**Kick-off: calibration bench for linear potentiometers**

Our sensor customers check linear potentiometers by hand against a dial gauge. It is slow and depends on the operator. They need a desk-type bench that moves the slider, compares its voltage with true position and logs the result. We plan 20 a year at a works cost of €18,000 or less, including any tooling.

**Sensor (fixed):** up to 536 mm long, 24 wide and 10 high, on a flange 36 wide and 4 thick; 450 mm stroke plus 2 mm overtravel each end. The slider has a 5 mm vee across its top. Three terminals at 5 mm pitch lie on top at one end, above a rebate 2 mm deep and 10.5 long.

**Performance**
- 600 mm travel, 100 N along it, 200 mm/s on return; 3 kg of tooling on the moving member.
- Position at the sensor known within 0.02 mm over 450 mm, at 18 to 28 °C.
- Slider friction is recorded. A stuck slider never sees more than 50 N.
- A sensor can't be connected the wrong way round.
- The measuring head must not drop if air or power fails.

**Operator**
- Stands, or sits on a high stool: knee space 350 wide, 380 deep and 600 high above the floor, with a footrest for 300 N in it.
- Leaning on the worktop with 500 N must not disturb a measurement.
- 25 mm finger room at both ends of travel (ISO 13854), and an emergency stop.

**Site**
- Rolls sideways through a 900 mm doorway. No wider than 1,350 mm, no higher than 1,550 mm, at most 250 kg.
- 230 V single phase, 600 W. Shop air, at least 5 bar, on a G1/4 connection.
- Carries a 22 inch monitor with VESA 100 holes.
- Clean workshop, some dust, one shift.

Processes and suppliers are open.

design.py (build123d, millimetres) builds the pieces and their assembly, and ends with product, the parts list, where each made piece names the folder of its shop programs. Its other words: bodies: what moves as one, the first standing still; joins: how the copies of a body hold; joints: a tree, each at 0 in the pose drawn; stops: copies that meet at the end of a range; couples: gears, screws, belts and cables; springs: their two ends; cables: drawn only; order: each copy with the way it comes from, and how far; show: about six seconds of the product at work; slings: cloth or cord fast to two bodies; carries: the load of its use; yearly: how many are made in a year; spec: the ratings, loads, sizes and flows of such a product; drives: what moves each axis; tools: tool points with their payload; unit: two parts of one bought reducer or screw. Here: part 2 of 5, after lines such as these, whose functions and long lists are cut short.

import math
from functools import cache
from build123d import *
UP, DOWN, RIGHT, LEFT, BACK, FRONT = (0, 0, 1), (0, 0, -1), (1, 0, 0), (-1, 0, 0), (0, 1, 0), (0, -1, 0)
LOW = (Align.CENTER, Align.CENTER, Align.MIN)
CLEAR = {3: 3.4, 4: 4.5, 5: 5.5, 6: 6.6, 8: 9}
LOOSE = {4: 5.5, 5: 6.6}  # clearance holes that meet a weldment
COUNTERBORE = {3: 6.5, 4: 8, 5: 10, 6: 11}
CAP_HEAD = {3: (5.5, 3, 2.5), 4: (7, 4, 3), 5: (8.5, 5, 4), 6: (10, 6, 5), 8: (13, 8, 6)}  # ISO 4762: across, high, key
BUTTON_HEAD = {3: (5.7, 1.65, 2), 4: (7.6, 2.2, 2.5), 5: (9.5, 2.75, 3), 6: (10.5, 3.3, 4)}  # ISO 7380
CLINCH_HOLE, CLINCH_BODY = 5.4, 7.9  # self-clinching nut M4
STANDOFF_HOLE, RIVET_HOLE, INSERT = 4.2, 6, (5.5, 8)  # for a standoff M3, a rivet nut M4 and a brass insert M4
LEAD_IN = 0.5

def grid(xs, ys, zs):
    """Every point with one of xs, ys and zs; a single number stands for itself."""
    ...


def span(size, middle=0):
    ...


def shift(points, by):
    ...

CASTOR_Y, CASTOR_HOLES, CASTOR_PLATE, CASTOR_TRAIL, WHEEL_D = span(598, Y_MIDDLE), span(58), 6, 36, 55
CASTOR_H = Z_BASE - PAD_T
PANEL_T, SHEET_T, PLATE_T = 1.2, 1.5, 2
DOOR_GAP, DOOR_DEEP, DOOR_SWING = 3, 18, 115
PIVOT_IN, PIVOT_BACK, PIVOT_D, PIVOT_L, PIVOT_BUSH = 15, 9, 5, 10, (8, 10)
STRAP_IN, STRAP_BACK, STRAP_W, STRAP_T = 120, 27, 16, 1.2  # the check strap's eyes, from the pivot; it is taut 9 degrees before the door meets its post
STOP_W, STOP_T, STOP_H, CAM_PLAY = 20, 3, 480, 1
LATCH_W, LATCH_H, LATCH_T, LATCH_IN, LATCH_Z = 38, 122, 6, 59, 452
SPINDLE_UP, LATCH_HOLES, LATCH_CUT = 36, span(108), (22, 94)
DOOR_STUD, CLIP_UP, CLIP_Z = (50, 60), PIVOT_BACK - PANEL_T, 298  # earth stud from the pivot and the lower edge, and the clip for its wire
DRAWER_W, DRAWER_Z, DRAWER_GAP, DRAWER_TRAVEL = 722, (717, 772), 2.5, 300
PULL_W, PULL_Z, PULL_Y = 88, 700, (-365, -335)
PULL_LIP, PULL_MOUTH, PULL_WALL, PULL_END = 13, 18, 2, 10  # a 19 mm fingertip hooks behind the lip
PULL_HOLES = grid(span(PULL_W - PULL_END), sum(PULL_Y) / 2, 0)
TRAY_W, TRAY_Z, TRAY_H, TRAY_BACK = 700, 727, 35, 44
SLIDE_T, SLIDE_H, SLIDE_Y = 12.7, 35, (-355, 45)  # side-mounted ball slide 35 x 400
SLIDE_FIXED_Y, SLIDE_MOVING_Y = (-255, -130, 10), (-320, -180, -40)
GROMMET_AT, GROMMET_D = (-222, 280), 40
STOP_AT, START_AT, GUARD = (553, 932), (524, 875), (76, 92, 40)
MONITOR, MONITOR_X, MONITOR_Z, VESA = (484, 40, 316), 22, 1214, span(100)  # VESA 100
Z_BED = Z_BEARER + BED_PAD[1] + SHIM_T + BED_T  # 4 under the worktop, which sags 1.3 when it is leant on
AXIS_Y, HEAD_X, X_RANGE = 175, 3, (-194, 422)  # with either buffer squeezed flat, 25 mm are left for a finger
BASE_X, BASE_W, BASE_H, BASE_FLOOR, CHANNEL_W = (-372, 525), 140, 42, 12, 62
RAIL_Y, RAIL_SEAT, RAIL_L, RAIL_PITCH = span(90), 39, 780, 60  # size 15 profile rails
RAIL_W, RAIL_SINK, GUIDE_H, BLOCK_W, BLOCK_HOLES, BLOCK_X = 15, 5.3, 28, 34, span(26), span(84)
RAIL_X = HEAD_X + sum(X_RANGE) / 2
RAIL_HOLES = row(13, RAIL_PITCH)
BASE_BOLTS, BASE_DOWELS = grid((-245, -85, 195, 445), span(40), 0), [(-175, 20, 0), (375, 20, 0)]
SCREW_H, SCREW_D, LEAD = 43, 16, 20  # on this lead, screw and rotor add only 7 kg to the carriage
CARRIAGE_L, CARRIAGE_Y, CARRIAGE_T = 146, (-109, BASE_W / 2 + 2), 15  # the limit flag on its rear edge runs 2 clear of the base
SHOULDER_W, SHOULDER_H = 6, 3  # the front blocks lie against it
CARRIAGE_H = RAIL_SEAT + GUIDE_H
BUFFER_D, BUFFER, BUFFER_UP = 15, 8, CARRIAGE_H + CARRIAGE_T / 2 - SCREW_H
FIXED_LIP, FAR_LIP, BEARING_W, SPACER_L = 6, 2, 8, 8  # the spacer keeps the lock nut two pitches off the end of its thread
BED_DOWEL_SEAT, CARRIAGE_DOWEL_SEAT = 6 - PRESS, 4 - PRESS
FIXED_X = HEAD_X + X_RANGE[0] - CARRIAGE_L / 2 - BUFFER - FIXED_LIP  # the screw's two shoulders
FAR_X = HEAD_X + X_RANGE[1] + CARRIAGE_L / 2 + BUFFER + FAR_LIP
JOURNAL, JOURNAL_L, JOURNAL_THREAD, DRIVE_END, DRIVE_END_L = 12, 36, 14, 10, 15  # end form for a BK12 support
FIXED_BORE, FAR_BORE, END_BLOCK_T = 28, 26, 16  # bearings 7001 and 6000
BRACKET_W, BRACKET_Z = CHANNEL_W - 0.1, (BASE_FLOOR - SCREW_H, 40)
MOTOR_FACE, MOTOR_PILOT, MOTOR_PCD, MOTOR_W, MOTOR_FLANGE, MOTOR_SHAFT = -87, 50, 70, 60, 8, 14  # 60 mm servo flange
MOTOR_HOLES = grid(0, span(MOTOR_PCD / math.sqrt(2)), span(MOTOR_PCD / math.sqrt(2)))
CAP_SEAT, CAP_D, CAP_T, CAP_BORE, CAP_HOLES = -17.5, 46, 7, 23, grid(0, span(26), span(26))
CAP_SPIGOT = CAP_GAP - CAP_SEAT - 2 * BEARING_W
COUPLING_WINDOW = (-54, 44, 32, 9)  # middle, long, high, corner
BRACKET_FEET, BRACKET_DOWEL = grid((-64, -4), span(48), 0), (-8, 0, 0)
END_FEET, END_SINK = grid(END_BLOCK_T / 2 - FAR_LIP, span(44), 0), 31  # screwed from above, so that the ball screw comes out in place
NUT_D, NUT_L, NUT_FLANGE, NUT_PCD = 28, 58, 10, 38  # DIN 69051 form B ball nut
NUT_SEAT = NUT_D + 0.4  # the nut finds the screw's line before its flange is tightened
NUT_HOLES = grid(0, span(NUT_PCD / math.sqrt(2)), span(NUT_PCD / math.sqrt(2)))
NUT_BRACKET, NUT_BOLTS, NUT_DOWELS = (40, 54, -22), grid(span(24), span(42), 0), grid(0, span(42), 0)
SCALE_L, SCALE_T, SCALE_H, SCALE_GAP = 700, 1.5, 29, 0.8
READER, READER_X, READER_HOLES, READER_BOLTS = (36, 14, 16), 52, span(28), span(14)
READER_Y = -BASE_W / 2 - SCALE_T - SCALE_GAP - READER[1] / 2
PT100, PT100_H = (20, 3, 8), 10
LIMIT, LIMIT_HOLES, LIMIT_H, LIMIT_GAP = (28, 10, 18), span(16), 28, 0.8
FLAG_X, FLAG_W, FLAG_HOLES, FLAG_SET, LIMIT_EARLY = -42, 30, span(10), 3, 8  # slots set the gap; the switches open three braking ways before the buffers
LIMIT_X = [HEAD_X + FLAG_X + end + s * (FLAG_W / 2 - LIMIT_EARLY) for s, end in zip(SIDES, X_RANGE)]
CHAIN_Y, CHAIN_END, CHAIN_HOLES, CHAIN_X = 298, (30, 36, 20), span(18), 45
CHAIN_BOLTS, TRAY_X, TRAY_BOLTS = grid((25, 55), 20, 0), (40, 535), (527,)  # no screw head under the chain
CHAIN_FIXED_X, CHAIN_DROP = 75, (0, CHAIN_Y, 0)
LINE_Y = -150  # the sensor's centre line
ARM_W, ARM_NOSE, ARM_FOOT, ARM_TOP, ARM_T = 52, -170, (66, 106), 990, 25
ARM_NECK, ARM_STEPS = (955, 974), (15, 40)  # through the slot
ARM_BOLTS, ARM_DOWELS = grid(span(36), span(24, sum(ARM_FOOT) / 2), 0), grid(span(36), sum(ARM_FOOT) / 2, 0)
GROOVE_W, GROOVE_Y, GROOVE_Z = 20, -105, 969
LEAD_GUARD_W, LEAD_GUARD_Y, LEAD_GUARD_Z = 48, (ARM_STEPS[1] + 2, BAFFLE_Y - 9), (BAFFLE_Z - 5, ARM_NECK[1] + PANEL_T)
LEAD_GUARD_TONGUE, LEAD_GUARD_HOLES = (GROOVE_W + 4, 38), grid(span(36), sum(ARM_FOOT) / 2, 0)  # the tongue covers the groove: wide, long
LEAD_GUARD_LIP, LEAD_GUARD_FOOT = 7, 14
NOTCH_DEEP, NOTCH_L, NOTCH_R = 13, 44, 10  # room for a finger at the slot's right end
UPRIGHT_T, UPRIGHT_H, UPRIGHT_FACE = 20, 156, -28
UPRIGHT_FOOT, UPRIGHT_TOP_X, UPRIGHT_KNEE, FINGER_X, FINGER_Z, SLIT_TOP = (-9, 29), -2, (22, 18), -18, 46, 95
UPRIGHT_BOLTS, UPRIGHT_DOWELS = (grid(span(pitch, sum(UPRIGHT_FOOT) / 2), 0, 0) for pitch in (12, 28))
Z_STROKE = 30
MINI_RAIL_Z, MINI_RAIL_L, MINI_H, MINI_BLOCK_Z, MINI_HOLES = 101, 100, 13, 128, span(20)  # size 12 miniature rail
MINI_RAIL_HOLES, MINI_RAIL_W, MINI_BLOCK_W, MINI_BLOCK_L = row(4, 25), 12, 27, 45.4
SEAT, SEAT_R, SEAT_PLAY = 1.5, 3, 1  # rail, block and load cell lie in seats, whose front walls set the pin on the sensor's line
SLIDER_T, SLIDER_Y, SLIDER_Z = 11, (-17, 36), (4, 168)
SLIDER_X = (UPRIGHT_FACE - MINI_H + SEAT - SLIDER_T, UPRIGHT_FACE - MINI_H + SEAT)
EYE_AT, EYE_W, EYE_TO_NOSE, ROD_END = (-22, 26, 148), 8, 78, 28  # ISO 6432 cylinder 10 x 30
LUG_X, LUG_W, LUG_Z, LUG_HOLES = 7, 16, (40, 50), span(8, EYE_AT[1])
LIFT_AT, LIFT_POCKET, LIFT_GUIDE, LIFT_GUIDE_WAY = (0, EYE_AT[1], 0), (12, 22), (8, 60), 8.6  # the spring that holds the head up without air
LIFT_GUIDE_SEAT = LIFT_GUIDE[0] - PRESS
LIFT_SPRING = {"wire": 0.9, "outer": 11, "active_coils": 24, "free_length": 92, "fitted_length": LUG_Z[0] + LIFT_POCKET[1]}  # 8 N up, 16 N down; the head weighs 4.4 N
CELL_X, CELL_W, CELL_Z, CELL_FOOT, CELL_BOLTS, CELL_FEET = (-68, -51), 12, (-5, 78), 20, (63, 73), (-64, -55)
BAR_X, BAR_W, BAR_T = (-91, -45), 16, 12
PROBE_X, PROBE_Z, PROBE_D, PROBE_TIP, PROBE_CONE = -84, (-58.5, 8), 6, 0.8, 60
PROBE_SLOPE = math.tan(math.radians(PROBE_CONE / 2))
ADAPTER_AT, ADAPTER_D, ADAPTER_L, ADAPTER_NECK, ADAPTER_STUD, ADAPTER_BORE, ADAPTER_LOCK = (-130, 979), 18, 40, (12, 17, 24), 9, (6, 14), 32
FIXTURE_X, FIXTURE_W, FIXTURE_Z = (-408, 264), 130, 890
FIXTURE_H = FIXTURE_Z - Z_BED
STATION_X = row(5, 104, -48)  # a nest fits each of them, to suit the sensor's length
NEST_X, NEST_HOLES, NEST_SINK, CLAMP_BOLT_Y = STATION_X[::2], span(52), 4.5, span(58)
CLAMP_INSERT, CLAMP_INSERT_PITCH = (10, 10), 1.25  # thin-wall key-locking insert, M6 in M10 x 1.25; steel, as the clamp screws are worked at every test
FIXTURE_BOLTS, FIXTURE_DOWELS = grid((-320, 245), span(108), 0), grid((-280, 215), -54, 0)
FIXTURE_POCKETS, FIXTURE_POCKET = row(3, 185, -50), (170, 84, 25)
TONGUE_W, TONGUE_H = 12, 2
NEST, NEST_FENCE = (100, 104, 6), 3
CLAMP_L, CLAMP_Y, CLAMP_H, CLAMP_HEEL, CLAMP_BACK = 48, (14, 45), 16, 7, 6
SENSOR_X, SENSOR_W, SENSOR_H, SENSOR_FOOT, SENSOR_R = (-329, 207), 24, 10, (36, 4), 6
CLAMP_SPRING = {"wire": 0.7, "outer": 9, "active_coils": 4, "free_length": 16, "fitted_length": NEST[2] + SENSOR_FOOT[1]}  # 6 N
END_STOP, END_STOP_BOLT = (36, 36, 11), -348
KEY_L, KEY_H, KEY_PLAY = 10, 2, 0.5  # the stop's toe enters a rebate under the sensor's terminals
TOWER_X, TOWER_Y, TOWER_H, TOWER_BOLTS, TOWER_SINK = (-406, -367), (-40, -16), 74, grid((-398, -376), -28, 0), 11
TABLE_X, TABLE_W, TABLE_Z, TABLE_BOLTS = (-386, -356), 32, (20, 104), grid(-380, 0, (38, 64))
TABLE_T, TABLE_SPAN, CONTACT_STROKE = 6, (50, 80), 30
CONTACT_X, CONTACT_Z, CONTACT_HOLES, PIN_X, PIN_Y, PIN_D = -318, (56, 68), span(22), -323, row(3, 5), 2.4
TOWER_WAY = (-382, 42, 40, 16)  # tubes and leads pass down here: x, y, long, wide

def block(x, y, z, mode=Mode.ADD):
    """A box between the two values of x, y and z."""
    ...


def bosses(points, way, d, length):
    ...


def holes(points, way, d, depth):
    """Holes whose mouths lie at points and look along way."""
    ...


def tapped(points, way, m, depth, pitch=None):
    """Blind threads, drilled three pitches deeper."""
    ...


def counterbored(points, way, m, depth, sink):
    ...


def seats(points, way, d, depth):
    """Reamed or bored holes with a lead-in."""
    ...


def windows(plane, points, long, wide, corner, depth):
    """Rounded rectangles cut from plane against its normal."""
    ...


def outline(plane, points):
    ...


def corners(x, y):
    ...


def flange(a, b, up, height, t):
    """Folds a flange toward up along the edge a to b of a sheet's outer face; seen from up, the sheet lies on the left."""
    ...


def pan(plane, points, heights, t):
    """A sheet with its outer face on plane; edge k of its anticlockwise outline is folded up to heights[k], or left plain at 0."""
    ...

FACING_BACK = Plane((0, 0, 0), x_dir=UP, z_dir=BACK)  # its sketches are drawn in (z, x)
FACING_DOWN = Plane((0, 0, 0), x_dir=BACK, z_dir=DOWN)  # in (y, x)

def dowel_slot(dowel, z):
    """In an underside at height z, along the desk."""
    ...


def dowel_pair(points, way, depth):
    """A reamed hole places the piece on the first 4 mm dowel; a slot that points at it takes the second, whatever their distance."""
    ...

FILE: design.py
def make_axis_base():
    with BuildPart() as base:
        block(BASE_X, span(BASE_W), (0, BASE_H))
        block(BASE_X, span(CHANNEL_W), (BASE_FLOOR, BASE_H), Mode.SUBTRACT)
        block(BASE_X, (RAIL_Y[0] - RAIL_W / 2, RAIL_Y[1] + RAIL_W / 2 + 1), (RAIL_SEAT, BASE_H), Mode.SUBTRACT)  # the front rail lies against its shoulder
        tapped(grid([RAIL_X + x for x in RAIL_HOLES], RAIL_Y, RAIL_SEAT), UP, 4, 9)
        counterbored(shift(BASE_BOLTS, (0, 0, BASE_FLOOR)), UP, 6, BASE_FLOOR, 6.5)
        dowel_slot(BASE_DOWELS[1], 0)
        seats(shift([BASE_DOWELS[0], *shift([BRACKET_DOWEL], (FIXED_X, 0, 0))], (0, 0, BASE_FLOOR)), UP, 6, BASE_FLOOR)
        counterbored(shift(BRACKET_FEET, (FIXED_X, 0, 0)), DOWN, 5, BASE_FLOOR, 5.5)
        holes(shift(END_FEET, (FAR_X, 0, 0)), DOWN, 5, BASE_FLOOR)
        tapped(grid([x + dx for x in LIMIT_X for dx in LIMIT_HOLES], BASE_W / 2, LIMIT_H), BACK, 3, 7)
    return base.part


def make_motor_bracket():
    """About the screw's shoulder; the motor's pilot and the bearing seat are bored in line."""
    with BuildPart() as bracket:
        block((MOTOR_FACE, FIXED_LIP), span(BRACKET_W), BRACKET_Z)
        seats([(MOTOR_FACE, 0, 0)], LEFT, MOTOR_PILOT, CAP_SEAT - MOTOR_FACE)
        seats([(CAP_SEAT, 0, 0)], LEFT, FIXED_BORE, -CAP_SEAT)
        holes([(0, 0, 0)], LEFT, 22, FIXED_LIP)
        windows(Plane.XZ.offset(BRACKET_W / 2), [(COUPLING_WINDOW[0], 0)], *COUPLING_WINDOW[1:], BRACKET_W)
        tapped(shift(MOTOR_HOLES, (MOTOR_FACE, 0, 0)), LEFT, 5, 10)
        holes(shift(CAP_HOLES, (FIXED_LIP, 0, 0)), RIGHT, CLEAR[4], FIXED_LIP - CAP_SEAT)
        tapped([(FIXED_LIP, 0, BUFFER_UP)], RIGHT, 4, 11)
        tapped(shift(BRACKET_FEET, (0, 0, BRACKET_Z[0])), DOWN, 5, 10.5)
        seats(shift([BRACKET_DOWEL], (0, 0, BRACKET_Z[0])), DOWN, 6, 10)
    return bracket.part


def make_bearing_cap():
    with BuildPart() as cap:
        Cylinder(CAP_D / 2, CAP_T, align=(Align.CENTER, Align.CENTER, Align.MAX))
        Cylinder(FIXED_BORE / 2 - 0.05, CAP_SPIGOT, align=LOW)  # bears on the outer ring
        chamfer(cap.edges().sort_by(Axis.Z)[-1], 0.3)
        Hole(CAP_BORE / 2)
        holes([(y, z, 0) for _, y, z in CAP_HOLES], UP, 4, CAP_T)
    return cap.part


def make_spacer_ring():
    with BuildPart() as ring:
        Cylinder(8.25, SPACER_L, align=LOW)
        Hole(JOURNAL / 2 + 0.05)
    return ring.part


def make_end_block():
    with BuildPart() as support:
        block((-FAR_LIP, END_BLOCK_T - FAR_LIP), span(BRACKET_W), BRACKET_Z)
        seats([(-FAR_LIP, 0, 0)], LEFT, FAR_BORE, END_BLOCK_T)  # the bearing floats
        tapped([(-FAR_LIP, 0, BUFFER_UP)], LEFT, 4, 11)
        counterbored(shift(END_FEET, (0, 0, BRACKET_Z[1])), UP, 5, BRACKET_Z[1] - BRACKET_Z[0], END_SINK)
    return support.part


def make_nut_bracket():
    top = CARRIAGE_H - SCREW_H
    with BuildPart() as bracket:
        block(span(NUT_BRACKET[0]), span(NUT_BRACKET[1]), (NUT_BRACKET[2], top))
        seats([(-NUT_BRACKET[0] / 2, 0, 0)], LEFT, NUT_SEAT, NUT_BRACKET[0])
        tapped(shift(NUT_HOLES, (-NUT_BRACKET[0] / 2, 0, 0)), LEFT, 5, 11)
        tapped(shift(NUT_BOLTS, (0, 0, top)), UP, 5, 9)
        dowel_pair(shift(NUT_DOWELS, (0, 0, top)), UP, 8)
    return bracket.part


BLOCK_BOLTS = [p for x in BLOCK_X for y in RAIL_Y for p in shift(grid(BLOCK_HOLES, BLOCK_HOLES, 0), (x, y, 0))]
READER_SCREWS = grid([READER_X + x for x in READER_BOLTS], READER_Y, 0)


def make_carriage():
    """Its top is z = 0."""
    datum = RAIL_Y[0] - BLOCK_W / 2
    with BuildPart() as plate:
        block(span(CARRIAGE_L), CARRIAGE_Y, (-CARRIAGE_T, 0))
        chamfer(plate.edges().filter_by(Axis.Z), 3)
        block(span(CARRIAGE_L), (datum - SHOULDER_W, datum), (-CARRIAGE_T - SHOULDER_H, -CARRIAGE_T))
        counterbored(BLOCK_BOLTS, UP, 4, CARRIAGE_T, 7)
        holes(READER_SCREWS, UP, LOOSE[4], CARRIAGE_T)  # the read head is set on a feeler strip, and tightened from above
        holes(READER_SCREWS, UP, COUNTERBORE[6], 7)
        counterbored(NUT_BOLTS, UP, 5, CARRIAGE_T, 7)
        seats(NUT_DOWELS + shift(ARM_DOWELS, (0, -AXIS_Y, 0)), UP, CARRIAGE_DOWEL_SEAT, CARRIAGE_T)
        holes(shift(ARM_BOLTS, (0, -AXIS_Y, 0)), UP, 5, CARRIAGE_T)
        holes(CHAIN_BOLTS, UP, 4, CARRIAGE_T)
        tapped(grid([FLAG_X + x for x in FLAG_HOLES], CARRIAGE_Y[1], -CARRIAGE_T / 2), BACK, 3, 7)
    return plate.part


READER_DROP = CARRIAGE_H - SCALE_H - READER[2] / 2


def make_reader_bracket():
    with BuildPart() as bracket:
        block(span(READER[0]), span(READER[1]), (0, READER_DROP))
        tapped(grid(READER_BOLTS, 0, READER_DROP), UP, 4, 9)
        tapped(grid(READER_HOLES, 0, 0), DOWN, 3, 7)
    return bracket.part


FLAG_DROP = CARRIAGE_H + CARRIAGE_T / 2 - LIMIT_H - LIMIT[2] / 2 - LIMIT_GAP


def make_limit_flag():
    """About the middle of its two screws."""
    with BuildPart() as flag:
        pan(FACING_BACK, corners((-FLAG_DROP, 7), span(FLAG_W)), (0, 0, 0, 14), PLATE_T)
        windows(FACING_BACK.offset(PLATE_T), [(0, x) for x in FLAG_HOLES], FLAG_SET + CLEAR[3], CLEAR[3], CLEAR[3] / 2, PLATE_T)
    return flag.part


def make_chain_bracket():
    with BuildPart() as bracket:
        pan(Plane.XY, corners((CHAIN_X - 30, CHAIN_X + 22), (8, CHAIN_Y - AXIS_Y + CHAIN_END[1] / 2 + 5)), (0, 0, 14, 0), PLATE_T)
        holes(CHAIN_BOLTS, DOWN, CLEAR[4], PLATE_T)
        holes(grid([CHAIN_X + x for x in CHAIN_HOLES], CHAIN_Y - AXIS_Y, 0), DOWN, CLINCH_HOLE, PLATE_T)
    return bracket.part


def make_chain_tray():
    with BuildPart() as tray:
        pan(Plane.XY, corners(TRAY_X, span(CHAIN_END[1] + 8)), (15, 0, 15, 0), SHEET_T)
        holes(grid((*TRAY_BOLTS, *(CHAIN_FIXED_X + x for x in CHAIN_HOLES)), 0, 0), DOWN, CLEAR[4], SHEET_T)
    return tray.part


# ---- Arm and head

Z_CARRIAGE = Z_BED + CARRIAGE_H + CARRIAGE_T


def make_arm():
    """Its top is z = 0; it steps down through the slot to its foot on the carriage."""
    neck, foot = [z - ARM_TOP for z in ARM_NECK], Z_CARRIAGE - ARM_TOP
    side = [(ARM_NOSE, 0), (ARM_NOSE, -ARM_T), (ARM_STEPS[0], -ARM_T), (ARM_STEPS[0], neck[0]), (ARM_FOOT[0], neck[0]), (ARM_FOOT[0], foot),
            (ARM_FOOT[1], foot), (ARM_FOOT[1], neck[1]), (ARM_STEPS[1], neck[1]), (ARM_STEPS[1], 0)]
    with BuildPart() as arm:
        extrude(outline(Plane.YZ, side), ARM_W / 2, both=True)
        windows(Plane((0, 0, 0), x_dir=BACK, z_dir=UP), [(ARM_FOOT[1], 0)], 2 * (ARM_FOOT[1] - GROOVE_Y), GROOVE_W, GROOVE_W / 2, ARM_TOP - GROOVE_Z)  # for tubes and leads
        windows(Plane.XY, [(ARM_W / 2, ARM_FOOT[0] - NOTCH_L / 2)], 2 * NOTCH_DEEP, NOTCH_L, NOTCH_R, -foot)
        counterbored(shift(ARM_BOLTS, (0, 0, neck[1])), UP, 5, neck[1] - foot, 5.5)
        tapped(shift(LEAD_GUARD_HOLES, (0, 0, neck[1])), UP, 4, 9)
        dowel_pair(shift(ARM_DOWELS, (0, 0, foot)), DOWN, 8)
        counterbored(shift(UPRIGHT_BOLTS, (-HEAD_X, LINE_Y, -ARM_T)), DOWN, 5, ARM_T, 5.5)
        seats(shift(UPRIGHT_DOWELS, (-HEAD_X, LINE_Y, 0)), UP, 4, 8)
        holes(shift([LIFT_AT], (-HEAD_X, LINE_Y, 0)), UP, *LIFT_POCKET)
        holes(shift([LIFT_AT], (-HEAD_X, LINE_Y, 0)), UP, LIFT_GUIDE_WAY, ARM_T)
        tapped([(ARM_W / 2, ADAPTER_AT[0], ADAPTER_AT[1] - ARM_TOP)], RIGHT, 6, ADAPTER_STUD + 2)
    return arm.part


def make_lead_guard():
    """Its plate's top is z = 0. It takes tubes and leads under the edges of lid and baffle; both its ends are turned away, so that they bear on bends."""
    (front, back), (wide, long), drop, bend = LEAD_GUARD_Y, LEAD_GUARD_TONGUE, LEAD_GUARD_Z[1] - LEAD_GUARD_Z[0], 2 * PANEL_T
    with BuildPart() as guard:
        pan(FACING_DOWN, corners((front + long, back), span(LEAD_GUARD_W)), (0, drop - bend, 0, 0), PANEL_T)
        flange(*grid(span(LEAD_GUARD_W)[::-1], back - PANEL_T, bend - drop), BACK, LEAD_GUARD_FOOT, PANEL_T)
        block(span(wide), (front + bend, front + long), (-PANEL_T, 0))
        flange(*grid(span(wide), front + bend, -PANEL_T), UP, LEAD_GUARD_LIP, PANEL_T)
        holes(LEAD_GUARD_HOLES, UP, CLEAR[4], PANEL_T)
    return guard.part


def make_upright():
    slit = UPRIGHT_FOOT[0] - FINGER_X
    with BuildPart() as upright:
        with BuildSketch(Plane.XZ):
            Polygon((UPRIGHT_FOOT[0], 0), (UPRIGHT_FOOT[1], 0), (UPRIGHT_FOOT[1], 8), UPRIGHT_KNEE, (UPRIGHT_TOP_X, UPRIGHT_H), (UPRIGHT_FACE, UPRIGHT_H),
                    (UPRIGHT_FACE, FINGER_Z), (UPRIGHT_FOOT[0], FINGER_Z), align=None)
            with Locations((FINGER_X + slit / 2, SLIT_TOP / 2)):
                SlotOverall(SLIT_TOP, slit, rotation=90, mode=Mode.SUBTRACT)
            fillet([v for v in vertices() if (v.X, v.Y) == UPRIGHT_KNEE], 20)
        extrude(amount=UPRIGHT_T / 2, both=True)
        block((UPRIGHT_FACE - SEAT, UPRIGHT_FACE), (-UPRIGHT_T / 2, -MINI_RAIL_W / 2), (FINGER_Z, UPRIGHT_H))
        tapped(UPRIGHT_BOLTS, DOWN, 5, 11.5)
        dowel_pair(UPRIGHT_DOWELS, DOWN, 7)
        tapped(grid(UPRIGHT_FACE, 0, [MINI_RAIL_Z + z for z in MINI_RAIL_HOLES]), LEFT, 3, 6)
        tapped([(EYE_AT[0], UPRIGHT_T / 2, EYE_AT[2])], BACK, 4, 11)
    return upright.part


MINI_BOLTS = grid(SLIDER_X[0], MINI_HOLES, [MINI_BLOCK_Z + z for z in MINI_HOLES])
LUG_BOLTS = grid(SLIDER_X[0], LUG_HOLES, sum(LUG_Z) / 2)
SLIDER_SINK = 4.7


def make_slide_plate():
    """The load cell's free end stands 0.5 off it, and lands on it under an overload."""
    with BuildPart() as plate:
        block(SLIDER_X, SLIDER_Y, SLIDER_Z)
        chamfer(plate.edges().filter_by(Axis.X), 2)
        windows(Plane.YZ.offset(SLIDER_X[1]), [(SEAT_PLAY / 2, MINI_BLOCK_Z)], MINI_BLOCK_W + SEAT_PLAY, MINI_BLOCK_L + 2 * SEAT_R, SEAT_R, SEAT)
        windows(Plane.YZ.offset(SLIDER_X[0] + SEAT), [(SEAT_PLAY / 2, CELL_Z[1] - CELL_FOOT / 2)], CELL_W + SEAT_PLAY, CELL_FOOT + 2 * SEAT_R, SEAT_R, SEAT)
        counterbored(MINI_BOLTS + LUG_BOLTS, LEFT, 3, SLIDER_T, SLIDER_SINK)
        holes(grid(SLIDER_X[0], 0, CELL_BOLTS), LEFT, 3, SLIDER_T)
    return plate.part


def make_rod_lug():
    with BuildPart() as lug:
        block((SLIDER_X[1], LUG_X), span(LUG_W, EYE_AT[1]), LUG_Z)
        holes([(*EYE_AT[:2], LUG_Z[1])], UP, 4, LUG_Z[1] - LUG_Z[0])
        seats(shift([LIFT_AT], (0, 0, LUG_Z[0])), DOWN, LIFT_GUIDE_SEAT, LUG_Z[1] - LUG_Z[0])
        tapped(shift(LUG_BOLTS, (SLIDER_T, 0, 0)), LEFT, 3, 7)
    return lug.part


def coil(wire, outer, fitted_length, **_):
    with BuildPart() as spring:
        Cylinder(outer / 2, fitted_length, align=LOW)
        Hole(outer / 2 - wire)
    return spring.part


def make_lift_spring():
    return coil(**LIFT_SPRING)


EYE_SPACER = EYE_AT[1] - EYE_W / 2 - UPRIGHT_T / 2


def make_eye_spacer():
    with BuildPart() as spacer:
        Cylinder(4.5, EYE_SPACER, align=LOW)
        Hole(2.1)
    return spacer.part


BAR_FACES = (CELL_Z[0] - BAR_T, CELL_Z[0] + SEAT)
BAR_Z = sum(BAR_FACES) / 2


def make_probe_bar():
    with BuildPart() as bar:
        block(BAR_X, span(BAR_W), BAR_FACES)
        windows(Plane.XY.offset(BAR_FACES[1]), [(sum(CELL_X) / 2, BAR_W - CELL_W / 2)], CELL_X[1] - CELL_X[0] + 2 * SEAT_R, 2 * BAR_W, SEAT_R, SEAT)
        seats([(PROBE_X, 0, BAR_FACES[1])], UP, PROBE_D, BAR_T + SEAT)
        counterbored(grid(CELL_FEET, 0, BAR_FACES[0]), DOWN, 3, BAR_T, 3.2)
        holes([(PROBE_X, -BAR_W / 2, BAR_Z)], FRONT, 3, BAR_W / 2)
    return bar.part


def make_probe_pin():
    """From its tip up; hardened and ground. Pressed down with 16 N, its cone seats in the wiper without play, and rides out of it at 35 to 45 N."""
    r, tip, length = PROBE_D / 2 - 0.01, PROBE_TIP / 2, PROBE_Z[1] - PROBE_Z[0]
    with BuildPart() as pin:
        revolve(outline(Plane.XZ, [(0, 0), (tip, 0), (r, (r - tip) / PROBE_SLOPE), (r, length), (0, length)]), Axis.Z)
    return pin.part


def make_rod_adapter():
    """Holds the 6 mm stem of the laser reflector or dial gauge by which the axis is mapped; about its shoulder."""
    r, (neck, start, end) = ADAPTER_D / 2, ADAPTER_NECK
    shape = [(0, -ADAPTER_STUD), (2.4, -ADAPTER_STUD), (3, 0.6 - ADAPTER_STUD), (3, -2), (2.2, -2), (2.2, 0), (r, 0), (r, start), (neck / 2, start), (neck / 2, end),
             (r, end), (r, ADAPTER_L - 1), (r - 1, ADAPTER_L), (0, ADAPTER_L)]
    with BuildPart() as adapter:
        revolve(outline(Plane.XZ, shape), Axis.Z)
        holes([(0, 0, ADAPTER_L)], UP, *ADAPTER_BORE)
        holes([(-r, 0, ADAPTER_LOCK)], LEFT, 4, r)
    return adapter.part


# ---- Fixture, about the sensor's centre line on its top

def make_fixture_base():
    with BuildPart() as base:
        block(FIXTURE_X, span(FIXTURE_W), (-FIXTURE_H, 0))
        fillet(base.edges().filter_by(Axis.Z), 4)
        block(FIXTURE_X, span(TONGUE_W), (-TONGUE_H - 0.5, 0), Mode.SUBTRACT)  # lines up nests and stop
        windows(FACING_DOWN.offset(FIXTURE_H), [(0, x) for x in FIXTURE_POCKETS], FIXTURE_POCKET[1], FIXTURE_POCKET[0], 12, FIXTURE_POCKET[2])
        windows(Plane.XY, [TOWER_WAY[:2]], *TOWER_WAY[2:], TOWER_WAY[3] / 2, FIXTURE_H)
        tapped(grid(STATION_X, CLAMP_BOLT_Y, 0), UP, CLAMP_INSERT[0], CLAMP_INSERT[1] + 2, CLAMP_INSERT_PITCH)
        tapped(grid([x + dx for x in STATION_X for dx in NEST_HOLES], 0, -TONGUE_H - 0.5), UP, 4, 10)
        tapped([(END_STOP_BOLT, 0, -TONGUE_H - 0.5)], UP, 6, 13)
        counterbored(FIXTURE_BOLTS, UP, 6, FIXTURE_H, 6.5)
        seats(shift(FIXTURE_DOWELS[:1], (0, 0, -FIXTURE_H)), DOWN, 6, 12)
        dowel_slot(FIXTURE_DOWELS[1], -FIXTURE_H)
        counterbored(shift(TOWER_BOLTS, (0, 0, -FIXTURE_H)), DOWN, 5, FIXTURE_H, TOWER_SINK)
    return base.part


def make_nest():
    with BuildPart() as nest:
        Box(*NEST, align=LOW)
        block(span(NEST[0]), span(TONGUE_W - 0.05), (-TONGUE_H, 0))
        block(span(CLAMP_L), (SENSOR_FOOT[0] / 2, SENSOR_FOOT[0] / 2 + NEST_FENCE), (NEST[2], NEST[2] + NEST_FENCE))  # datum edge
        counterbored(grid(NEST_HOLES, 0, NEST[2]), UP, 4, NEST[2] + TONGUE_H, NEST_SINK)
        holes(grid(0, CLAMP_BOLT_Y, NEST[2]), UP, CLAMP_SPRING["outer"] + 1, NEST[2])
    return nest.part


def make_clamp():
    """A toe clamp: it stands on its heel, and its screw draws the toe down on the sensor's foot. Eased, it rises on its spring and slides back off the foot."""
    with BuildPart() as clamp:
        block(span(CLAMP_L), CLAMP_Y, (0, CLAMP_H))
        block(span(CLAMP_L), (CLAMP_Y[0], CLAMP_Y[1] - CLAMP_HEEL), (0, SENSOR_FOOT[1]), Mode.SUBTRACT)
        for width, depth in ((CLEAR[6], CLAMP_H), (COUNTERBORE[6], 6.5)):
            windows(Plane((0, 0, CLAMP_H), x_dir=BACK, z_dir=UP), [(CLAMP_BOLT_Y[1] - CLAMP_BACK / 2, 0)], CLAMP_BACK + width, width, width / 2, depth)
    return clamp.part


def make_clamp_spring():
    return coil(**CLAMP_SPRING)


def make_end_stop():
    """A sensor that is turned end for end stops at its toe, short of the spring pins."""
    face = SENSOR_X[0] - END_STOP_BOLT
    x = (face - END_STOP[0], face + KEY_L)
    with BuildPart() as stop:
        block(x, span(END_STOP[1]), (0, END_STOP[2]))
        block((face, x[1]), span(END_STOP[1]), (NEST[2] + KEY_H - KEY_PLAY, END_STOP[2]), Mode.SUBTRACT)
        block(x, span(TONGUE_W - 0.05), (-TONGUE_H, 0))
        counterbored([(0, 0, END_STOP[2])], UP, 6, END_STOP[2] + TONGUE_H, 6.5)
    return stop.part


def make_tower_post():
    with BuildPart() as post:
        block(TOWER_X, TOWER_Y, (0, TOWER_H))
        tapped(TOWER_BOLTS, DOWN, 5, 11.5)
        tapped(shift(TABLE_BOLTS, (0, TOWER_Y[1], 0)), BACK, 4, 10)
    return post.part


CONTACT_BOLTS = grid(CONTACT_X, CONTACT_HOLES, sum(CONTACT_Z) / 2)

def make_contact_block():
    with BuildPart() as holder:
        block((TABLE_X[1] + TABLE_T, CONTACT_X), span(TABLE_W), CONTACT_Z)
        seats(grid(PIN_X, PIN_Y, CONTACT_Z[0]), DOWN, PIN_D, CONTACT_Z[1] - CONTACT_Z[0])
        counterbored(CONTACT_BOLTS, RIGHT, 3, CONTACT_X - TABLE_X[1] - TABLE_T, 7)
    return holder.part


# ---- Standard parts

def key_socket(z, across, depth):
    with BuildSketch(Plane.XY.offset(z)) as key:
        RegularPolygon(across / 2, 6, major_radius=False)
    extrude(key.sketch, -depth, mode=Mode.SUBTRACT)


@cache
def make_screw(standard, m, length):
    across, high, key = (CAP_HEAD if standard == "ISO4762" else BUTTON_HEAD)[m]
    tip = min(0.12 * m, 0.6)
    head = [(across / 2, 0.9 * high), (0.45 * across, high)] if standard == "ISO4762" else [(across / 2, 0.15 * high), (0.42 * across, 0.55 * high), (0.25 * across, high)]
    with BuildPart() as screw:
        revolve(outline(Plane.XZ, [(0, -length), (m / 2 - tip, -length), (m / 2, tip - length), (m / 2, 0), (across / 2, 0), *head, (0, high)]), Axis.Z)
        key_socket(high, key, 0.55 * high)
    return screw.part


def make_set_screw(m, length):
    with BuildPart() as screw:
        Cylinder(m / 2, length, align=(Align.CENTER, Align.CENTER, Align.MAX))
        chamfer(screw.edges().sort_by(Axis.Z)[0], 0.12 * m)
        key_socket(0, m / 2, 2)
    return screw.part


def make_thumb_screw():
    with BuildPart() as screw:
        bosses([(0, 0, 0)], DOWN, 4, 8)
        bosses([(0, 0, 0)], UP, 6, 3)
        bosses([(0, 0, 3)], UP, 12, 3.5)
    return screw.part


def make_shoulder_screw():
    """About its shoulder."""
    with BuildPart() as screw:
        bosses([(0, 0, 0)], DOWN, 4, 8)
        bosses([(0, 0, 0)], UP, PIVOT_D, PIVOT_L)
        bosses([(0, 0, PIVOT_L)], UP, 9, 4)
        key_socket(PIVOT_L + 4, 2.5, 2.2)
    return screw.part


def make_nut(m, across, high):
    with BuildPart() as nut:
        with BuildSketch():
            RegularPolygon(across / 2, 6, major_radius=False)
            Circle(m / 2, mode=Mode.SUBTRACT)
        extrude(amount=high)
    return nut.part


def make_ring(bore, outside, high):
    with BuildPart() as ring:
        Cylinder(outside / 2, high, align=LOW)
        Hole(bore / 2)
    return ring.part


def make_pin(d, length, chamfered=True):
    """A dowel, or a clinch stud with its head sunk flush in the sheet."""
    with BuildPart() as pin:
        Cylinder(d / 2, length, align=LOW)
        chamfer(pin.edges().filter_by(GeomType.CIRCLE).sort_by(Axis.Z)[0 if chamfered else 1:], d / 10)
    return pin.part


STUD_FLANGE, TAG_T, TAG_L, LOCK_T = 0.8, 0.8, 18, 0.6


def make_weld_stud():
    with BuildPart() as stud:
        bosses([(0, 0, 0)], UP, 14, STUD_FLANGE)
        bosses([(0, 0, 0)], UP, 4, 10)
    return stud.part


def make_ring_tag(m):
    """Its wire leaves along +x."""
    with BuildPart() as tag:
        bosses([(0, 0, 0)], UP, 2 * m, TAG_T)
        block((0, TAG_L - 7), span(3.4), (0, TAG_T))
        bosses([(TAG_L - 8, 0, 2.3)], RIGHT, 4.6, 8)
        holes([(TAG_L, 0, 2.3)], RIGHT, 3, 6)
        Hole(m / 2 + 0.15)
    return tag.part


def make_lock_washer(m):
    with BuildPart() as washer:
        with BuildSketch():
            Circle(m)
            Circle(m / 2 + 0.15, mode=Mode.SUBTRACT)
            with PolarLocations(m, 8):
                Rectangle(0.4 * m, 0.3 * m, mode=Mode.SUBTRACT)
        extrude(amount=LOCK_T)
    return washer.part


def make_wire_clip():
    """Holds a wire that runs along x."""
    with BuildPart() as clip:
        Box(16, 10, 1.5, align=LOW)
        Box(6, 6, CLIP_UP + 3, align=LOW)
        holes([(3, 0, CLIP_UP)], RIGHT, 3, 6)
    return clip.part


def make_clinch_nut():
    with BuildPart() as nut:
        bosses([(0, 0, 0)], DOWN, CLINCH_HOLE, 0.9)
        bosses([(0, 0, 0)], UP, CLINCH_BODY, 2)
        Hole(2)
    return nut.part


RIVET_NUT_L, RIVET_NUT_THREAD = 8.7, 4.5


def make_rivet_nut():
    """Flush in its wall."""
    r = RIVET_HOLE / 2
    with BuildPart() as nut:
        revolve(outline(Plane.XZ, [(2.35, 0), (r + LEAD_IN, 0), (r, -LEAD_IN), (r, -RIVET_NUT_L), (2, -RIVET_NUT_L),
                                   (2, RIVET_NUT_THREAD - RIVET_NUT_L), (2.35, RIVET_NUT_THREAD - RIVET_NUT_L)]), Axis.Z)
    return nut.part


def make_circlip():
    with BuildPart() as clip:
        with BuildSketch():
            with Locations((0, 0.3)):
                Circle(6.4)
            Circle(4.8, mode=Mode.SUBTRACT)
            with Locations((0, -5)):
                Rectangle(1.5, 4, mode=Mode.SUBTRACT)
        extrude(amount=1)
    return clip.part


def make_grommet(hole, bore, t):
    lip = hole / 2 + 1.5
    with BuildPart() as grommet:
        revolve(outline(Plane.XZ, [(bore / 2, -2), (lip, -2), (lip, 0), (hole / 2, 0), (hole / 2, t), (lip, t), (lip, t + 2), (bore / 2, t + 2)]), Axis.Z)
    return grommet.part


def make_desk_grommet():
    with BuildPart() as grommet:
        bosses([(0, 0, 0)], UP, GROMMET_D + 10, 2)
        bosses([(0, 0, 0)], DOWN, GROMMET_D, 12)
        with Locations((0, 0, -SHEET_T - 0.05)):
            Cone(GROMMET_D / 2, GROMMET_D / 2 + 0.4, 3, align=(Align.CENTER, Align.CENTER, Align.MAX))
        holes([(0, 0, -12)], DOWN, GROMMET_D - 2.4, 12)  # its cap stays shut, and keeps fingers off the chain
        with PolarLocations(GROMMET_D / 2, 8):
            Box(6, 2, 12, align=(Align.CENTER, Align.CENTER, Align.MAX), mode=Mode.SUBTRACT)  # the barbs spring between these slits
    return grommet.part


# ---- Bought units of the desk

WHEEL_Z, FOOT_X = WHEEL_D / 2 - CASTOR_H, -13


def make_castor_plate():
    with BuildPart() as plate:
        block(span(73), span(73), (-CASTOR_PLATE, 0))
        fillet(plate.edges().filter_by(Axis.Z), 6)
        bosses([(0, 0, -CASTOR_PLATE)], DOWN, 58, 4)
        bosses([(0, 0, -CASTOR_PLATE)], DOWN, 12, 18)
        bosses([(0, 0, -24)], DOWN, 18, 3)
        holes(grid(CASTOR_HOLES, CASTOR_HOLES, 0), UP, CLEAR[6], CASTOR_PLATE)
    return plate.part


def make_castor_body():
    with BuildPart() as body:
        with BuildSketch(Plane.XZ):
            Polygon((FOOT_X, -78), (CASTOR_TRAIL, -78), (CASTOR_TRAIL + 13, WHEEL_Z), (CASTOR_TRAIL + 8, -34), (26, -10.1), (FOOT_X, -10.1), align=None)
            fillet([v for v in vertices() if v.Y == -34], 30)
            with Locations((CASTOR_TRAIL, WHEEL_Z)):
                Circle(14)
        extrude(amount=19, both=True)
        revolve(outline(Plane.XZ, [(0, -10.1), (31, -10.1), (31, -28), (27, -33), (0, -33)]), Axis.Z)
        revolve(outline(Plane.XZ, [(FOOT_X, -48), (FOOT_X - 20, -48), (FOOT_X - 25, -56), (FOOT_X - 25, -72), (FOOT_X - 21, -78.5), (FOOT_X, -78.5)]), Axis((FOOT_X, 0, 0), UP))
        block((-40, 5), span(70), (-47, -34), Mode.SUBTRACT)  # window for the thumb wheel
        holes([(CASTOR_TRAIL, 13, WHEEL_Z)], BACK, WHEEL_D + 4, 26)
        bosses([(CASTOR_TRAIL, -20, WHEEL_Z)], BACK, 8, 40)
        holes([(0, 0, -10.1)], UP, 12.1, 17)
        holes([(0, 0, -23.9)], UP, 18.2, 3.3)
        holes([(FOOT_X, 0, -78.5)], DOWN, 12, 32)
        holes([(FOOT_X, 0, -78.5)], DOWN, 37, 8)
    return body.part


def make_castor_wheel():
    with BuildPart() as wheel:
        Cylinder(WHEEL_D / 2, 25.6, rotation=(90, 0, 0))
        fillet(wheel.edges().filter_by(GeomType.CIRCLE), 4)
        holes([(0, 13, 0)], BACK, 8.1, 26)
    return wheel.part


def make_castor_foot():
    """The levelling foot and its thumb wheel, wound up."""
    with BuildPart() as foot:
        bosses([(FOOT_X, 0, -80)], UP, 36, 9.5)
        bosses([(FOOT_X, 0, -71)], UP, 12, 25)
        bosses([(FOOT_X, 0, -46.5)], UP, 34, 11)
        with Locations((FOOT_X, 0, -41)), PolarLocations(17.5, 10):
            Cylinder(2.5, 11, mode=Mode.SUBTRACT)
    return foot.part


STRAP_RISE = DOOR_GAP + PANEL_T
STRAP_L = round(math.dist((STRAP_IN, STRAP_BACK), (STRAP_IN * math.cos(math.radians(DOOR_SWING)), -STRAP_IN * math.sin(math.radians(DOOR_SWING)))))


def make_check_strap():
    """About its eye on the door; it hangs in a loop while the door is shut."""
    bend, z = 3, -STRAP_T / 2
    drop = (STRAP_L - STRAP_BACK - STRAP_RISE + 4 * bend * (2 - math.pi / 2)) / 2
    near, far = span(STRAP_BACK / 3, STRAP_BACK / 2)
    with BuildPart() as strap:
        with BuildSketch(Plane.YZ):
            with BuildLine():
                FilletPolyline((-6, z), (near, z), (near, z - drop), (far, z - drop), (far, z + STRAP_RISE), (STRAP_BACK + 6, z + STRAP_RISE), radius=bend)
            trace(line_width=STRAP_T)
        extrude(amount=STRAP_W / 2, both=True)
        holes([(0, 0, 0), (0, STRAP_BACK, STRAP_RISE)], UP, 4.2, STRAP_T)
    return strap.part


CAM_Y = DOOR_DEEP + STOP_T + CAM_PLAY


def make_latch_body():
    with BuildPart() as body:
        block(span(LATCH_W), (-LATCH_T, 0), span(LATCH_H))
        block(span(LATCH_CUT[0] - 0.4), (0, CAM_Y - 0.1), span(LATCH_CUT[1] - 0.4))
        fillet(body.edges().filter_by(Axis.Y), 2.5)
        holes([(0, CAM_Y, SPINDLE_UP)], BACK, 10.1, CAM_Y + LATCH_T)
        holes(grid(0, 0, LATCH_HOLES), BACK, 4, 5.3)
    return body.part


def make_latch_handle():
    with BuildPart() as handle:
        block(span(LATCH_W - 12), (-LATCH_T - 6, -LATCH_T - 0.1), span(LATCH_H - 14, -SPINDLE_UP))
        fillet(handle.edges().filter_by(Axis.Y), 3)
        bosses([(0, -LATCH_T - 0.1, 0)], BACK, 10, CAM_Y + LATCH_T + 0.1)
        block(span(7), (CAM_Y, CAM_Y + 3), span(7))
    return handle.part


def make_latch_cam():
    with BuildPart() as cam:
        block((-9, LATCH_IN - 8), (CAM_Y, CAM_Y + 3), span(18))
        fillet(cam.edges().filter_by(Axis.Y), 6)
        block(span(7), (CAM_Y, CAM_Y + 3), span(7), Mode.SUBTRACT)
    return cam.part


SLIDE_BALLS, SLIDE_STOPS = grid(-6.5, SLIDE_Y[0], span(26.6)), span(15)


def make_slide_channel():
    with BuildPart() as rail:
        block((-11, 0), SLIDE_Y, span(SLIDE_H))
        block((-11, -1.2), SLIDE_Y, span(SLIDE_H - 6), Mode.SUBTRACT)
        holes(SLIDE_BALLS, FRONT, 5.9, SLIDE_Y[1] - SLIDE_Y[0])
        for z in SLIDE_STOPS:
            block((-8, 0), (SLIDE_Y[0], SLIDE_Y[0] + 2), span(3, z))
            block((-8, 0), (SLIDE_Y[0] + DRAWER_TRAVEL + 4, SLIDE_Y[0] + DRAWER_TRAVEL + 6), span(3, z))
        holes(grid(0, SLIDE_FIXED_Y, 0), RIGHT, CLEAR[4], 1.2)
    return rail.part


def make_slide_runner():
    with BuildPart() as rail:
        block((-SLIDE_T, -4), SLIDE_Y, span(22))
        block((2 - SLIDE_T, -4), SLIDE_Y, span(19), Mode.SUBTRACT)
        bosses(SLIDE_BALLS, BACK, 5.8, SLIDE_Y[1] - SLIDE_Y[0])  # the rows of balls
        for z in SLIDE_STOPS:
            block((-SLIDE_T, -2), (SLIDE_Y[0] + DRAWER_TRAVEL + 2, SLIDE_Y[0] + DRAWER_TRAVEL + 4), span(3, z))
        holes(grid(-SLIDE_T, SLIDE_FIXED_Y, 0), LEFT, 10, 2)
        holes(grid(-SLIDE_T, SLIDE_MOVING_Y, 0), LEFT, 4, 2)
    return rail.part


def make_drawer_pull():
    (front, back), bottom = PULL_Y, PULL_Z - TRAY_Z
    x = span(PULL_W - 2 * PULL_END)
    with BuildPart() as pull:
        extrude(outline(Plane.YZ, [(front, 0), (front, -PULL_LIP), (front + PULL_LIP, bottom), (back, bottom), (back, 0)]), PULL_W / 2, both=True)
        block(x, (front + PULL_WALL, back - PULL_WALL), (bottom + PULL_WALL, 0), Mode.SUBTRACT)  # for the fingertips
        block(x, (front, front + PULL_MOUTH), (bottom, -PULL_LIP), Mode.SUBTRACT)
        holes(PULL_HOLES, UP, 4, 9.5)
    return pull.part


def make_keyboard():
    with BuildPart() as keyboard:
        Box(360, 125, 14, align=LOW)
        fillet(keyboard.edges().filter_by(Axis.Z), 6)
        with Locations((0, 0, 14)), GridLocations(19, 19, 18, 5):
            Box(16, 16, 4, align=LOW)
    return keyboard.part


def make_mouse():
    with BuildPart() as mouse:
        with BuildSketch():
            SlotOverall(105, 60, rotation=90)
        extrude(amount=30)
        fillet(mouse.edges().group_by(Axis.Z)[-1], 20)
    return mouse.part


BEZEL = 3


def make_monitor():
    """About the middle of its VESA face."""
    w, deep, h = MONITOR
    with BuildPart() as case:
        block(span(w), (-deep, 14 - deep), span(h))
        fillet(case.edges().filter_by(Axis.Y), 3)
        block(span(300), (14 - deep, 0), span(200))
        block(span(w - 2 * BEZEL + 2.5), (-deep, 2 - deep), span(h - 2 * BEZEL + 2.5), Mode.SUBTRACT)
        holes(grid(VESA, 0, VESA), BACK, 4, 9)
    return case.part


def make_screen():
    with BuildPart() as screen:
        block(span(MONITOR[0] - 2 * BEZEL), (-MONITOR[1], 2 - MONITOR[1]), span(MONITOR[2] - 2 * BEZEL))
    return screen.part


def make_panel_socket(collar, high, m, length):
    with BuildPart() as socket:
        bosses([(0, 0, 0)], UP, collar, high)
        bosses([(0, 0, 0)], DOWN, m, length)
        bosses([(0, 0, -length)], DOWN, 3, 5)  # solder post
        holes([(0, 0, high)], UP, 4, length)
    return socket.part


def make_reset_button():
    with BuildPart() as button:
        bosses([(0, 0, 0)], UP, 22, 2)
        chamfer(button.edges().sort_by(Axis.Z)[-1], 0.8)
        bosses([(0, 0, 2)], UP, 15, 1.5)
        bosses([(0, 0, 0)], DOWN, 19, 16)
        bosses([(0, 0, -16)], DOWN, 16, 12)
    return button.part


GUARD_FLOOR, STOP_TRAVEL = 2, 5


def make_stop_guard():
    with BuildPart() as guard:
        with BuildSketch():
            SlotOverall(GUARD[1], GUARD[0], rotation=90)
        extrude(amount=GUARD[2])
        with BuildSketch(Plane.XY.offset(GUARD_FLOOR)):
            SlotOverall(GUARD[1] - 14, GUARD[0] - 12, rotation=90)
        extrude(amount=GUARD[2], mode=Mode.SUBTRACT)
        fillet(guard.edges().group_by(Axis.Z)[-1], 2)
        Hole(22.3 / 2)
    return guard.part


def make_stop_body():
    with BuildPart() as body:
        bosses([(0, 0, 0)], UP, 29.5, 11)
        bosses([(0, 0, 0)], DOWN, 22, 15)
        holes([(0, 0, 11)], UP, 18.2, 6 + STOP_TRAVEL)
    return body.part


def make_stop_head():
    with BuildPart() as head:
        bosses([(0, 0, 20)], UP, 40, 17)
        fillet(head.edges().sort_by(Axis.Z)[-1], 8)
        bosses([(0, 0, 5)], UP, 18, 15)
    return head.part


def make_stop_contacts():
    with BuildPart() as contacts:
        block(span(29.5), span(29.5), (-21, -15))
        with Locations((0, 0, -47)), GridLocations(10, 0, 2, 1):
            Box(9.7, 38, 26, align=LOW)
        holes(grid(span(10), span(28), -47), DOWN, 6, 2)
    return contacts.part


# ---- Bought units of the axis, head and fixture

def rail_section(w, h, length, play=0.0, mode=Mode.ADD):
    half = [(w / 2 + play, -play), (w / 2 + play, 0.45 * h), (0.38 * w + play, 0.58 * h), (0.38 * w + play, 0.68 * h), (w / 2 + play, 0.8 * h), (w / 2 + play, h + play)]
    extrude(outline(Plane.YZ, half + [(-y, z) for y, z in half[::-1]]), length / 2, both=True, mode=mode)


def make_guide_rail():
    with BuildPart() as rail:
        rail_section(RAIL_W, RAIL_W, RAIL_L)
        holes(grid(RAIL_HOLES, 0, RAIL_W), UP, CLEAR[4], RAIL_W)
        holes(grid(RAIL_HOLES, 0, RAIL_W), UP, 7.5, RAIL_SINK)
    return rail.part


def make_guide_block():
    with BuildPart() as carriage:
        block(span(39.4), span(BLOCK_W), (4.3, GUIDE_H))
        block(span(61.4), span(33), (4.3, GUIDE_H - 1.2))  # end caps with their wipers
        bosses([(30.7, 0, 22.5)], RIGHT, 6, 5.3)  # grease nipple
        rail_section(RAIL_W, RAIL_W, 62, 0.08, Mode.SUBTRACT)
        holes(grid(BLOCK_HOLES, BLOCK_HOLES, GUIDE_H), UP, 4, 5)
    return carriage.part


def make_mini_rail():
    with BuildPart() as rail:
        rail_section(MINI_RAIL_W, 8, MINI_RAIL_L)
        holes(grid(MINI_RAIL_HOLES, 0, 8), UP, 3.5, 8)
        holes(grid(MINI_RAIL_HOLES, 0, 8), UP, 6, 4.5)
    return rail.part


def make_mini_block():
    with BuildPart() as carriage:
        block(span(32.4), span(MINI_BLOCK_W), (3, MINI_H))
        block(span(MINI_BLOCK_L), span(MINI_BLOCK_W - 1), (3, MINI_H - 0.5))
        rail_section(MINI_RAIL_W, 8, 46, 0.08, Mode.SUBTRACT)
        holes(grid(MINI_HOLES, MINI_HOLES, MINI_H), UP, 3, 3.8)
    return carriage.part


THREAD_L = FAR_X - FIXED_X


def make_ball_screw():
    """About its fixed shoulder."""
    with BuildPart() as screw:
        bosses([(0, 0, 0)], RIGHT, SCREW_D, THREAD_L)
        chamfer(screw.edges().filter_by(GeomType.CIRCLE), 0.8)
        bosses([(0, 0, 0)], LEFT, JOURNAL, JOURNAL_L)
        bosses([(-JOURNAL_L, 0, 0)], LEFT, DRIVE_END, DRIVE_END_L)
        bosses([(THREAD_L, 0, 0)], RIGHT, 10, BEARING_W)
        bosses([(THREAD_L + BEARING_W, 0, 0)], RIGHT, 9.6, 1.1)  # circlip groove
        bosses([(THREAD_L + BEARING_W + 1.1, 0, 0)], RIGHT, 10, 1.9)
        ends = screw.edges().filter_by(GeomType.CIRCLE).sort_by(Axis.X)
        chamfer([ends[0], ends[-1]], LEAD_IN)
    return screw.part


def make_ball_nut():
    """About the face of its flange."""
    with BuildPart() as nut:
        bosses([(0, 0, 0)], LEFT, 48, NUT_FLANGE)
        block((-NUT_FLANGE, 0), span(48), span(40), Mode.INTERSECT)
        bosses([(0, 0, 0)], RIGHT, NUT_D - 0.02, NUT_L - NUT_FLANGE)
        holes([(-NUT_FLANGE, 0, 0)], LEFT, SCREW_D, NUT_L)
        holes(NUT_HOLES + grid(0, span(NUT_PCD), 0), RIGHT, CLEAR[5], NUT_FLANGE)  # four of its six are used
    return nut.part


def make_lock_nut():
    with BuildPart() as nut:
        Cylinder(11, 8, align=LOW)
        Box(19, 19, 8, align=LOW, mode=Mode.INTERSECT)
        Hole(JOURNAL / 2)
    return nut.part


HUB_SCREW = (4, 10.5, -12.5)


def make_coupling_hub(bore):
    """A clamping hub with two jaws toward +z; about the coupling's middle."""
    with BuildPart() as hub:
        bosses([(0, 0, -6.5)], DOWN, 30, 11)
        with BuildSketch(Plane.XY.offset(-6.5)):
            with PolarLocations(0, 2):
                Polygon((0, 0), (20, -8.5), (20, 8.5), align=None)
            Circle(15, mode=Mode.INTERSECT)
            Circle(9, mode=Mode.SUBTRACT)
        extrude(amount=12)
        Hole(bore / 2)
        block(span(1), (0, 15), (-17.5, -6.5), Mode.SUBTRACT)  # the slit that its screw draws shut
        holes([HUB_SCREW], LEFT, 5.8, 15)
        holes([HUB_SCREW], RIGHT, CLEAR[3], HUB_SCREW[0])
        holes([HUB_SCREW], RIGHT, 3, 15)
    return hub.part


def make_coupling_spider():
    with BuildPart() as spider:
        with BuildSketch():
            Circle(14.5)
            with PolarLocations(0, 4):
                Polygon((0, 0), (20, -8.5), (20, 8.5), align=None, mode=Mode.SUBTRACT)
            Circle(8.9)
            Circle(7.3, mode=Mode.SUBTRACT)
        extrude(amount=6.5, both=True)
    return spider.part


MOTOR_L, MOTOR_PLUGS = 100, (-40, -85)


def make_servo_motor():
    """About its flange face, the shaft toward +x."""
    with BuildPart() as motor:
        block((-MOTOR_L, 0), span(MOTOR_W), span(MOTOR_W))
        chamfer(motor.edges().filter_by(Axis.X), 1.5)
        with Locations(*grid(-MOTOR_FLANGE, span(MOTOR_W), span(MOTOR_W))):
            Box(MOTOR_L, 21, 21, align=(Align.MAX, Align.CENTER, Align.CENTER), mode=Mode.SUBTRACT)  # room for the screws
        bosses([(0, 0, 0)], RIGHT, MOTOR_PILOT - 0.03, 3)
        for x in MOTOR_PLUGS:  # power and encoder plugs
            block(span(18, x), span(22), (MOTOR_W / 2, MOTOR_W / 2 + 12))
        holes(MOTOR_HOLES, RIGHT, CLEAR[5], MOTOR_FLANGE)
        holes([(3, 0, 0)], RIGHT, MOTOR_SHAFT + 0.1, 85)
        holes([(-15, 0, 0)], RIGHT, 28.6, 45)
    return motor.part


def make_servo_rotor():
    with BuildPart() as rotor:
        bosses([(30, 0, 0)], LEFT, MOTOR_SHAFT, 111)
        chamfer(rotor.edges().filter_by(GeomType.CIRCLE), LEAD_IN)
        bosses([(-15.1, 0, 0)], LEFT, 28, 44.8)
    return rotor.part


def make_buffer():
    with BuildPart() as buffer:
        bosses([(0, 0, 0)], UP, BUFFER_D, BUFFER)
        bosses([(0, 0, 0)], DOWN, 4, 10)
    return buffer.part


def make_scale():
    with BuildPart() as tape:
        block(span(SCALE_L), (-SCALE_T, 0), span(8))
    return tape.part


def make_read_head():
    with BuildPart() as head:
        Box(*READER)
        holes(grid(READER_HOLES, 0, READER[2] / 2), UP, CLEAR[3], READER[2])
        holes(grid(READER_HOLES, 0, -READER[2] / 2), DOWN, 6, 6)
    return head.part


def make_temperature_sensor():
    with BuildPart() as sensor:
        block(span(PT100[0]), (-PT100[1], 0), span(PT100[2]))
        fillet(sensor.edges().filter_by(Axis.Y), 1)
    return sensor.part


def make_limit_switch():
    with BuildPart() as switch:
        block(span(LIMIT[0]), (0, LIMIT[1]), span(LIMIT[2]))
        holes(grid(LIMIT_HOLES, 0, 0), FRONT, CLEAR[3], LIMIT[1])
    return switch.part


def make_chain_end():
    """Open at the top, like the chain's links with their crossbars lifted."""
    with BuildPart() as end:
        Box(*CHAIN_END, align=LOW)
        block(span(CHAIN_END[0]), span(CHAIN_END[1] - 8), (2, CHAIN_END[2]), Mode.SUBTRACT)
        holes(grid(CHAIN_HOLES, 0, 0), DOWN, CLEAR[4], 2)
    return end.part


CYLINDER_PORTS, PISTON, BARREL_D = grid(7.5, 0, (-12.5, 5.5 - EYE_TO_NOSE)), (-25, 8), 11.3


def make_head_cylinder():
    """About its eye, the rod down."""
    with BuildPart() as body:
        bosses([(0, -EYE_W / 2, 0)], BACK, 12, EYE_W)
        block(span(11), span(EYE_W), (-7, 0))
        bosses([(0, 0, -7)], DOWN, BARREL_D, EYE_TO_NOSE - 7)
        bosses([(0, 0, -7), (0, 0, 11 - EYE_TO_NOSE)], DOWN, 15, 11)
        bosses([(0, 0, -EYE_TO_NOSE)], DOWN, 12, 12)
        holes([(0, EYE_W / 2, 0)], BACK, 4.1, EYE_W)
        holes([(0, 0, PISTON[0])], UP, 10, PISTON[1] + Z_STROKE)
        holes([(0, 0, PISTON[0])], UP, 4.1, EYE_TO_NOSE)
        holes(CYLINDER_PORTS, RIGHT, 5, 4.5)
    return body.part


def make_head_rod():
    with BuildPart() as rod:
        bosses([(0, 0, PISTON[0])], DOWN, 9.9, PISTON[1])
        bosses([(0, 0, PISTON[0])], DOWN, 4, EYE_TO_NOSE + ROD_END + PISTON[0])
    return rod.part


SWITCH_D, SWITCH_L = 4, 12


def make_head_switch():
    """About the barrel that its clip grips."""
    r = BARREL_D / 2
    with BuildPart() as switch:
        Cylinder(r + 1, 6)
        block(span(SWITCH_D), (r, r + SWITCH_D + 1), span(SWITCH_L))
        Hole(r)
        block(span(BARREL_D - 1), (-BARREL_D, 0), span(SWITCH_L), Mode.SUBTRACT)
    return switch.part


ELBOW_UP, ELBOW_OUT = 8.5, 15


def make_elbow():
    """M5 to a 4 mm tube, which leaves along +x; its needle throttles the air that leaves the cylinder."""
    with BuildPart() as elbow:
        bosses([(0, 0, 0)], DOWN, 5, 3.5)
        bosses([(0, 0, 0)], UP, 8, 13)
        bosses([(0, 0, 13)], UP, 4, 2.5)
        block(span(4), span(0.6), (14.5, 15.5), Mode.SUBTRACT)
        bosses([(0, 0, ELBOW_UP)], RIGHT, 7.6, ELBOW_OUT)
        holes([(ELBOW_OUT, 0, ELBOW_UP)], RIGHT, 4, 9)
        holes([(ELBOW_OUT, 0, ELBOW_UP)], RIGHT, 2.4, ELBOW_OUT)
        holes([(0, 0, -3.5)], DOWN, 2, ELBOW_UP + 4)
    return elbow.part


def make_load_cell():
    x = sum(CELL_X) / 2
    with BuildPart() as cell:
        block(CELL_X, span(CELL_W), CELL_Z)
        block((CELL_X[1], SLIDER_X[0] + SEAT), span(CELL_W), (CELL_Z[1] - CELL_FOOT, CELL_Z[1]))
        holes(grid(x, CELL_W / 2, (35, 50)), BACK, 9, CELL_W)
        block(span(3, x), span(CELL_W), (35, 50), Mode.SUBTRACT)
        holes(grid(CELL_X[0], 0, CELL_BOLTS), LEFT, CLEAR[3], SLIDER_X[0] + SEAT - CELL_X[0])
        holes(grid(CELL_FEET, 0, CELL_Z[0]), DOWN, 3, 9)
    return cell.part


TABLE_PORTS, TABLE_BORE_X, TABLE_PISTON = grid(TABLE_X[0], 0, (TABLE_Z[0] + 8, TABLE_Z[1] - 6)), TABLE_X[1] - 11, 24
TABLE_SLOT, SLOT_MOUTH = (TABLE_BORE_X, TABLE_W / 2 - 2.5), 3  # the round slot for its switches
SWITCH_SCREW = (0, 2.15, 4)  # its tip bears on the slot's floor


def make_table_cylinder():
    with BuildPart() as body:
        block(TABLE_X, span(TABLE_W), TABLE_Z)
        chamfer(body.edges().filter_by(Axis.Z), 1)
        holes([(TABLE_BORE_X, 0, TABLE_SPAN[1])], UP, 10, TABLE_PISTON + CONTACT_STROKE)
        block((TABLE_BORE_X, TABLE_X[1]), span(5.1), (TABLE_SPAN[1] - TABLE_PISTON - CONTACT_STROKE, TABLE_SPAN[1]), Mode.SUBTRACT)
        holes(shift(TABLE_BOLTS, (0, TABLE_W / 2, 0)), BACK, CLEAR[4], TABLE_W)
        holes(TABLE_PORTS, LEFT, 5, 4.5)
        holes([(*TABLE_SLOT, TABLE_Z[1])], UP, SWITCH_D, TABLE_Z[1] - TABLE_Z[0])
        block(span(SLOT_MOUTH, TABLE_SLOT[0]), (TABLE_SLOT[1], TABLE_W / 2), TABLE_Z, Mode.SUBTRACT)
    return body.part


def make_table_switch():
    with BuildPart() as switch:
        Cylinder(SWITCH_D / 2, SWITCH_L)
        block(span(SLOT_MOUTH - 0.2), (0, TABLE_W / 2 - TABLE_SLOT[1]), span(SWITCH_L))
        holes([(0, SWITCH_D, SWITCH_SCREW[2])], BACK, 2, 2 * SWITCH_D)
    return switch.part
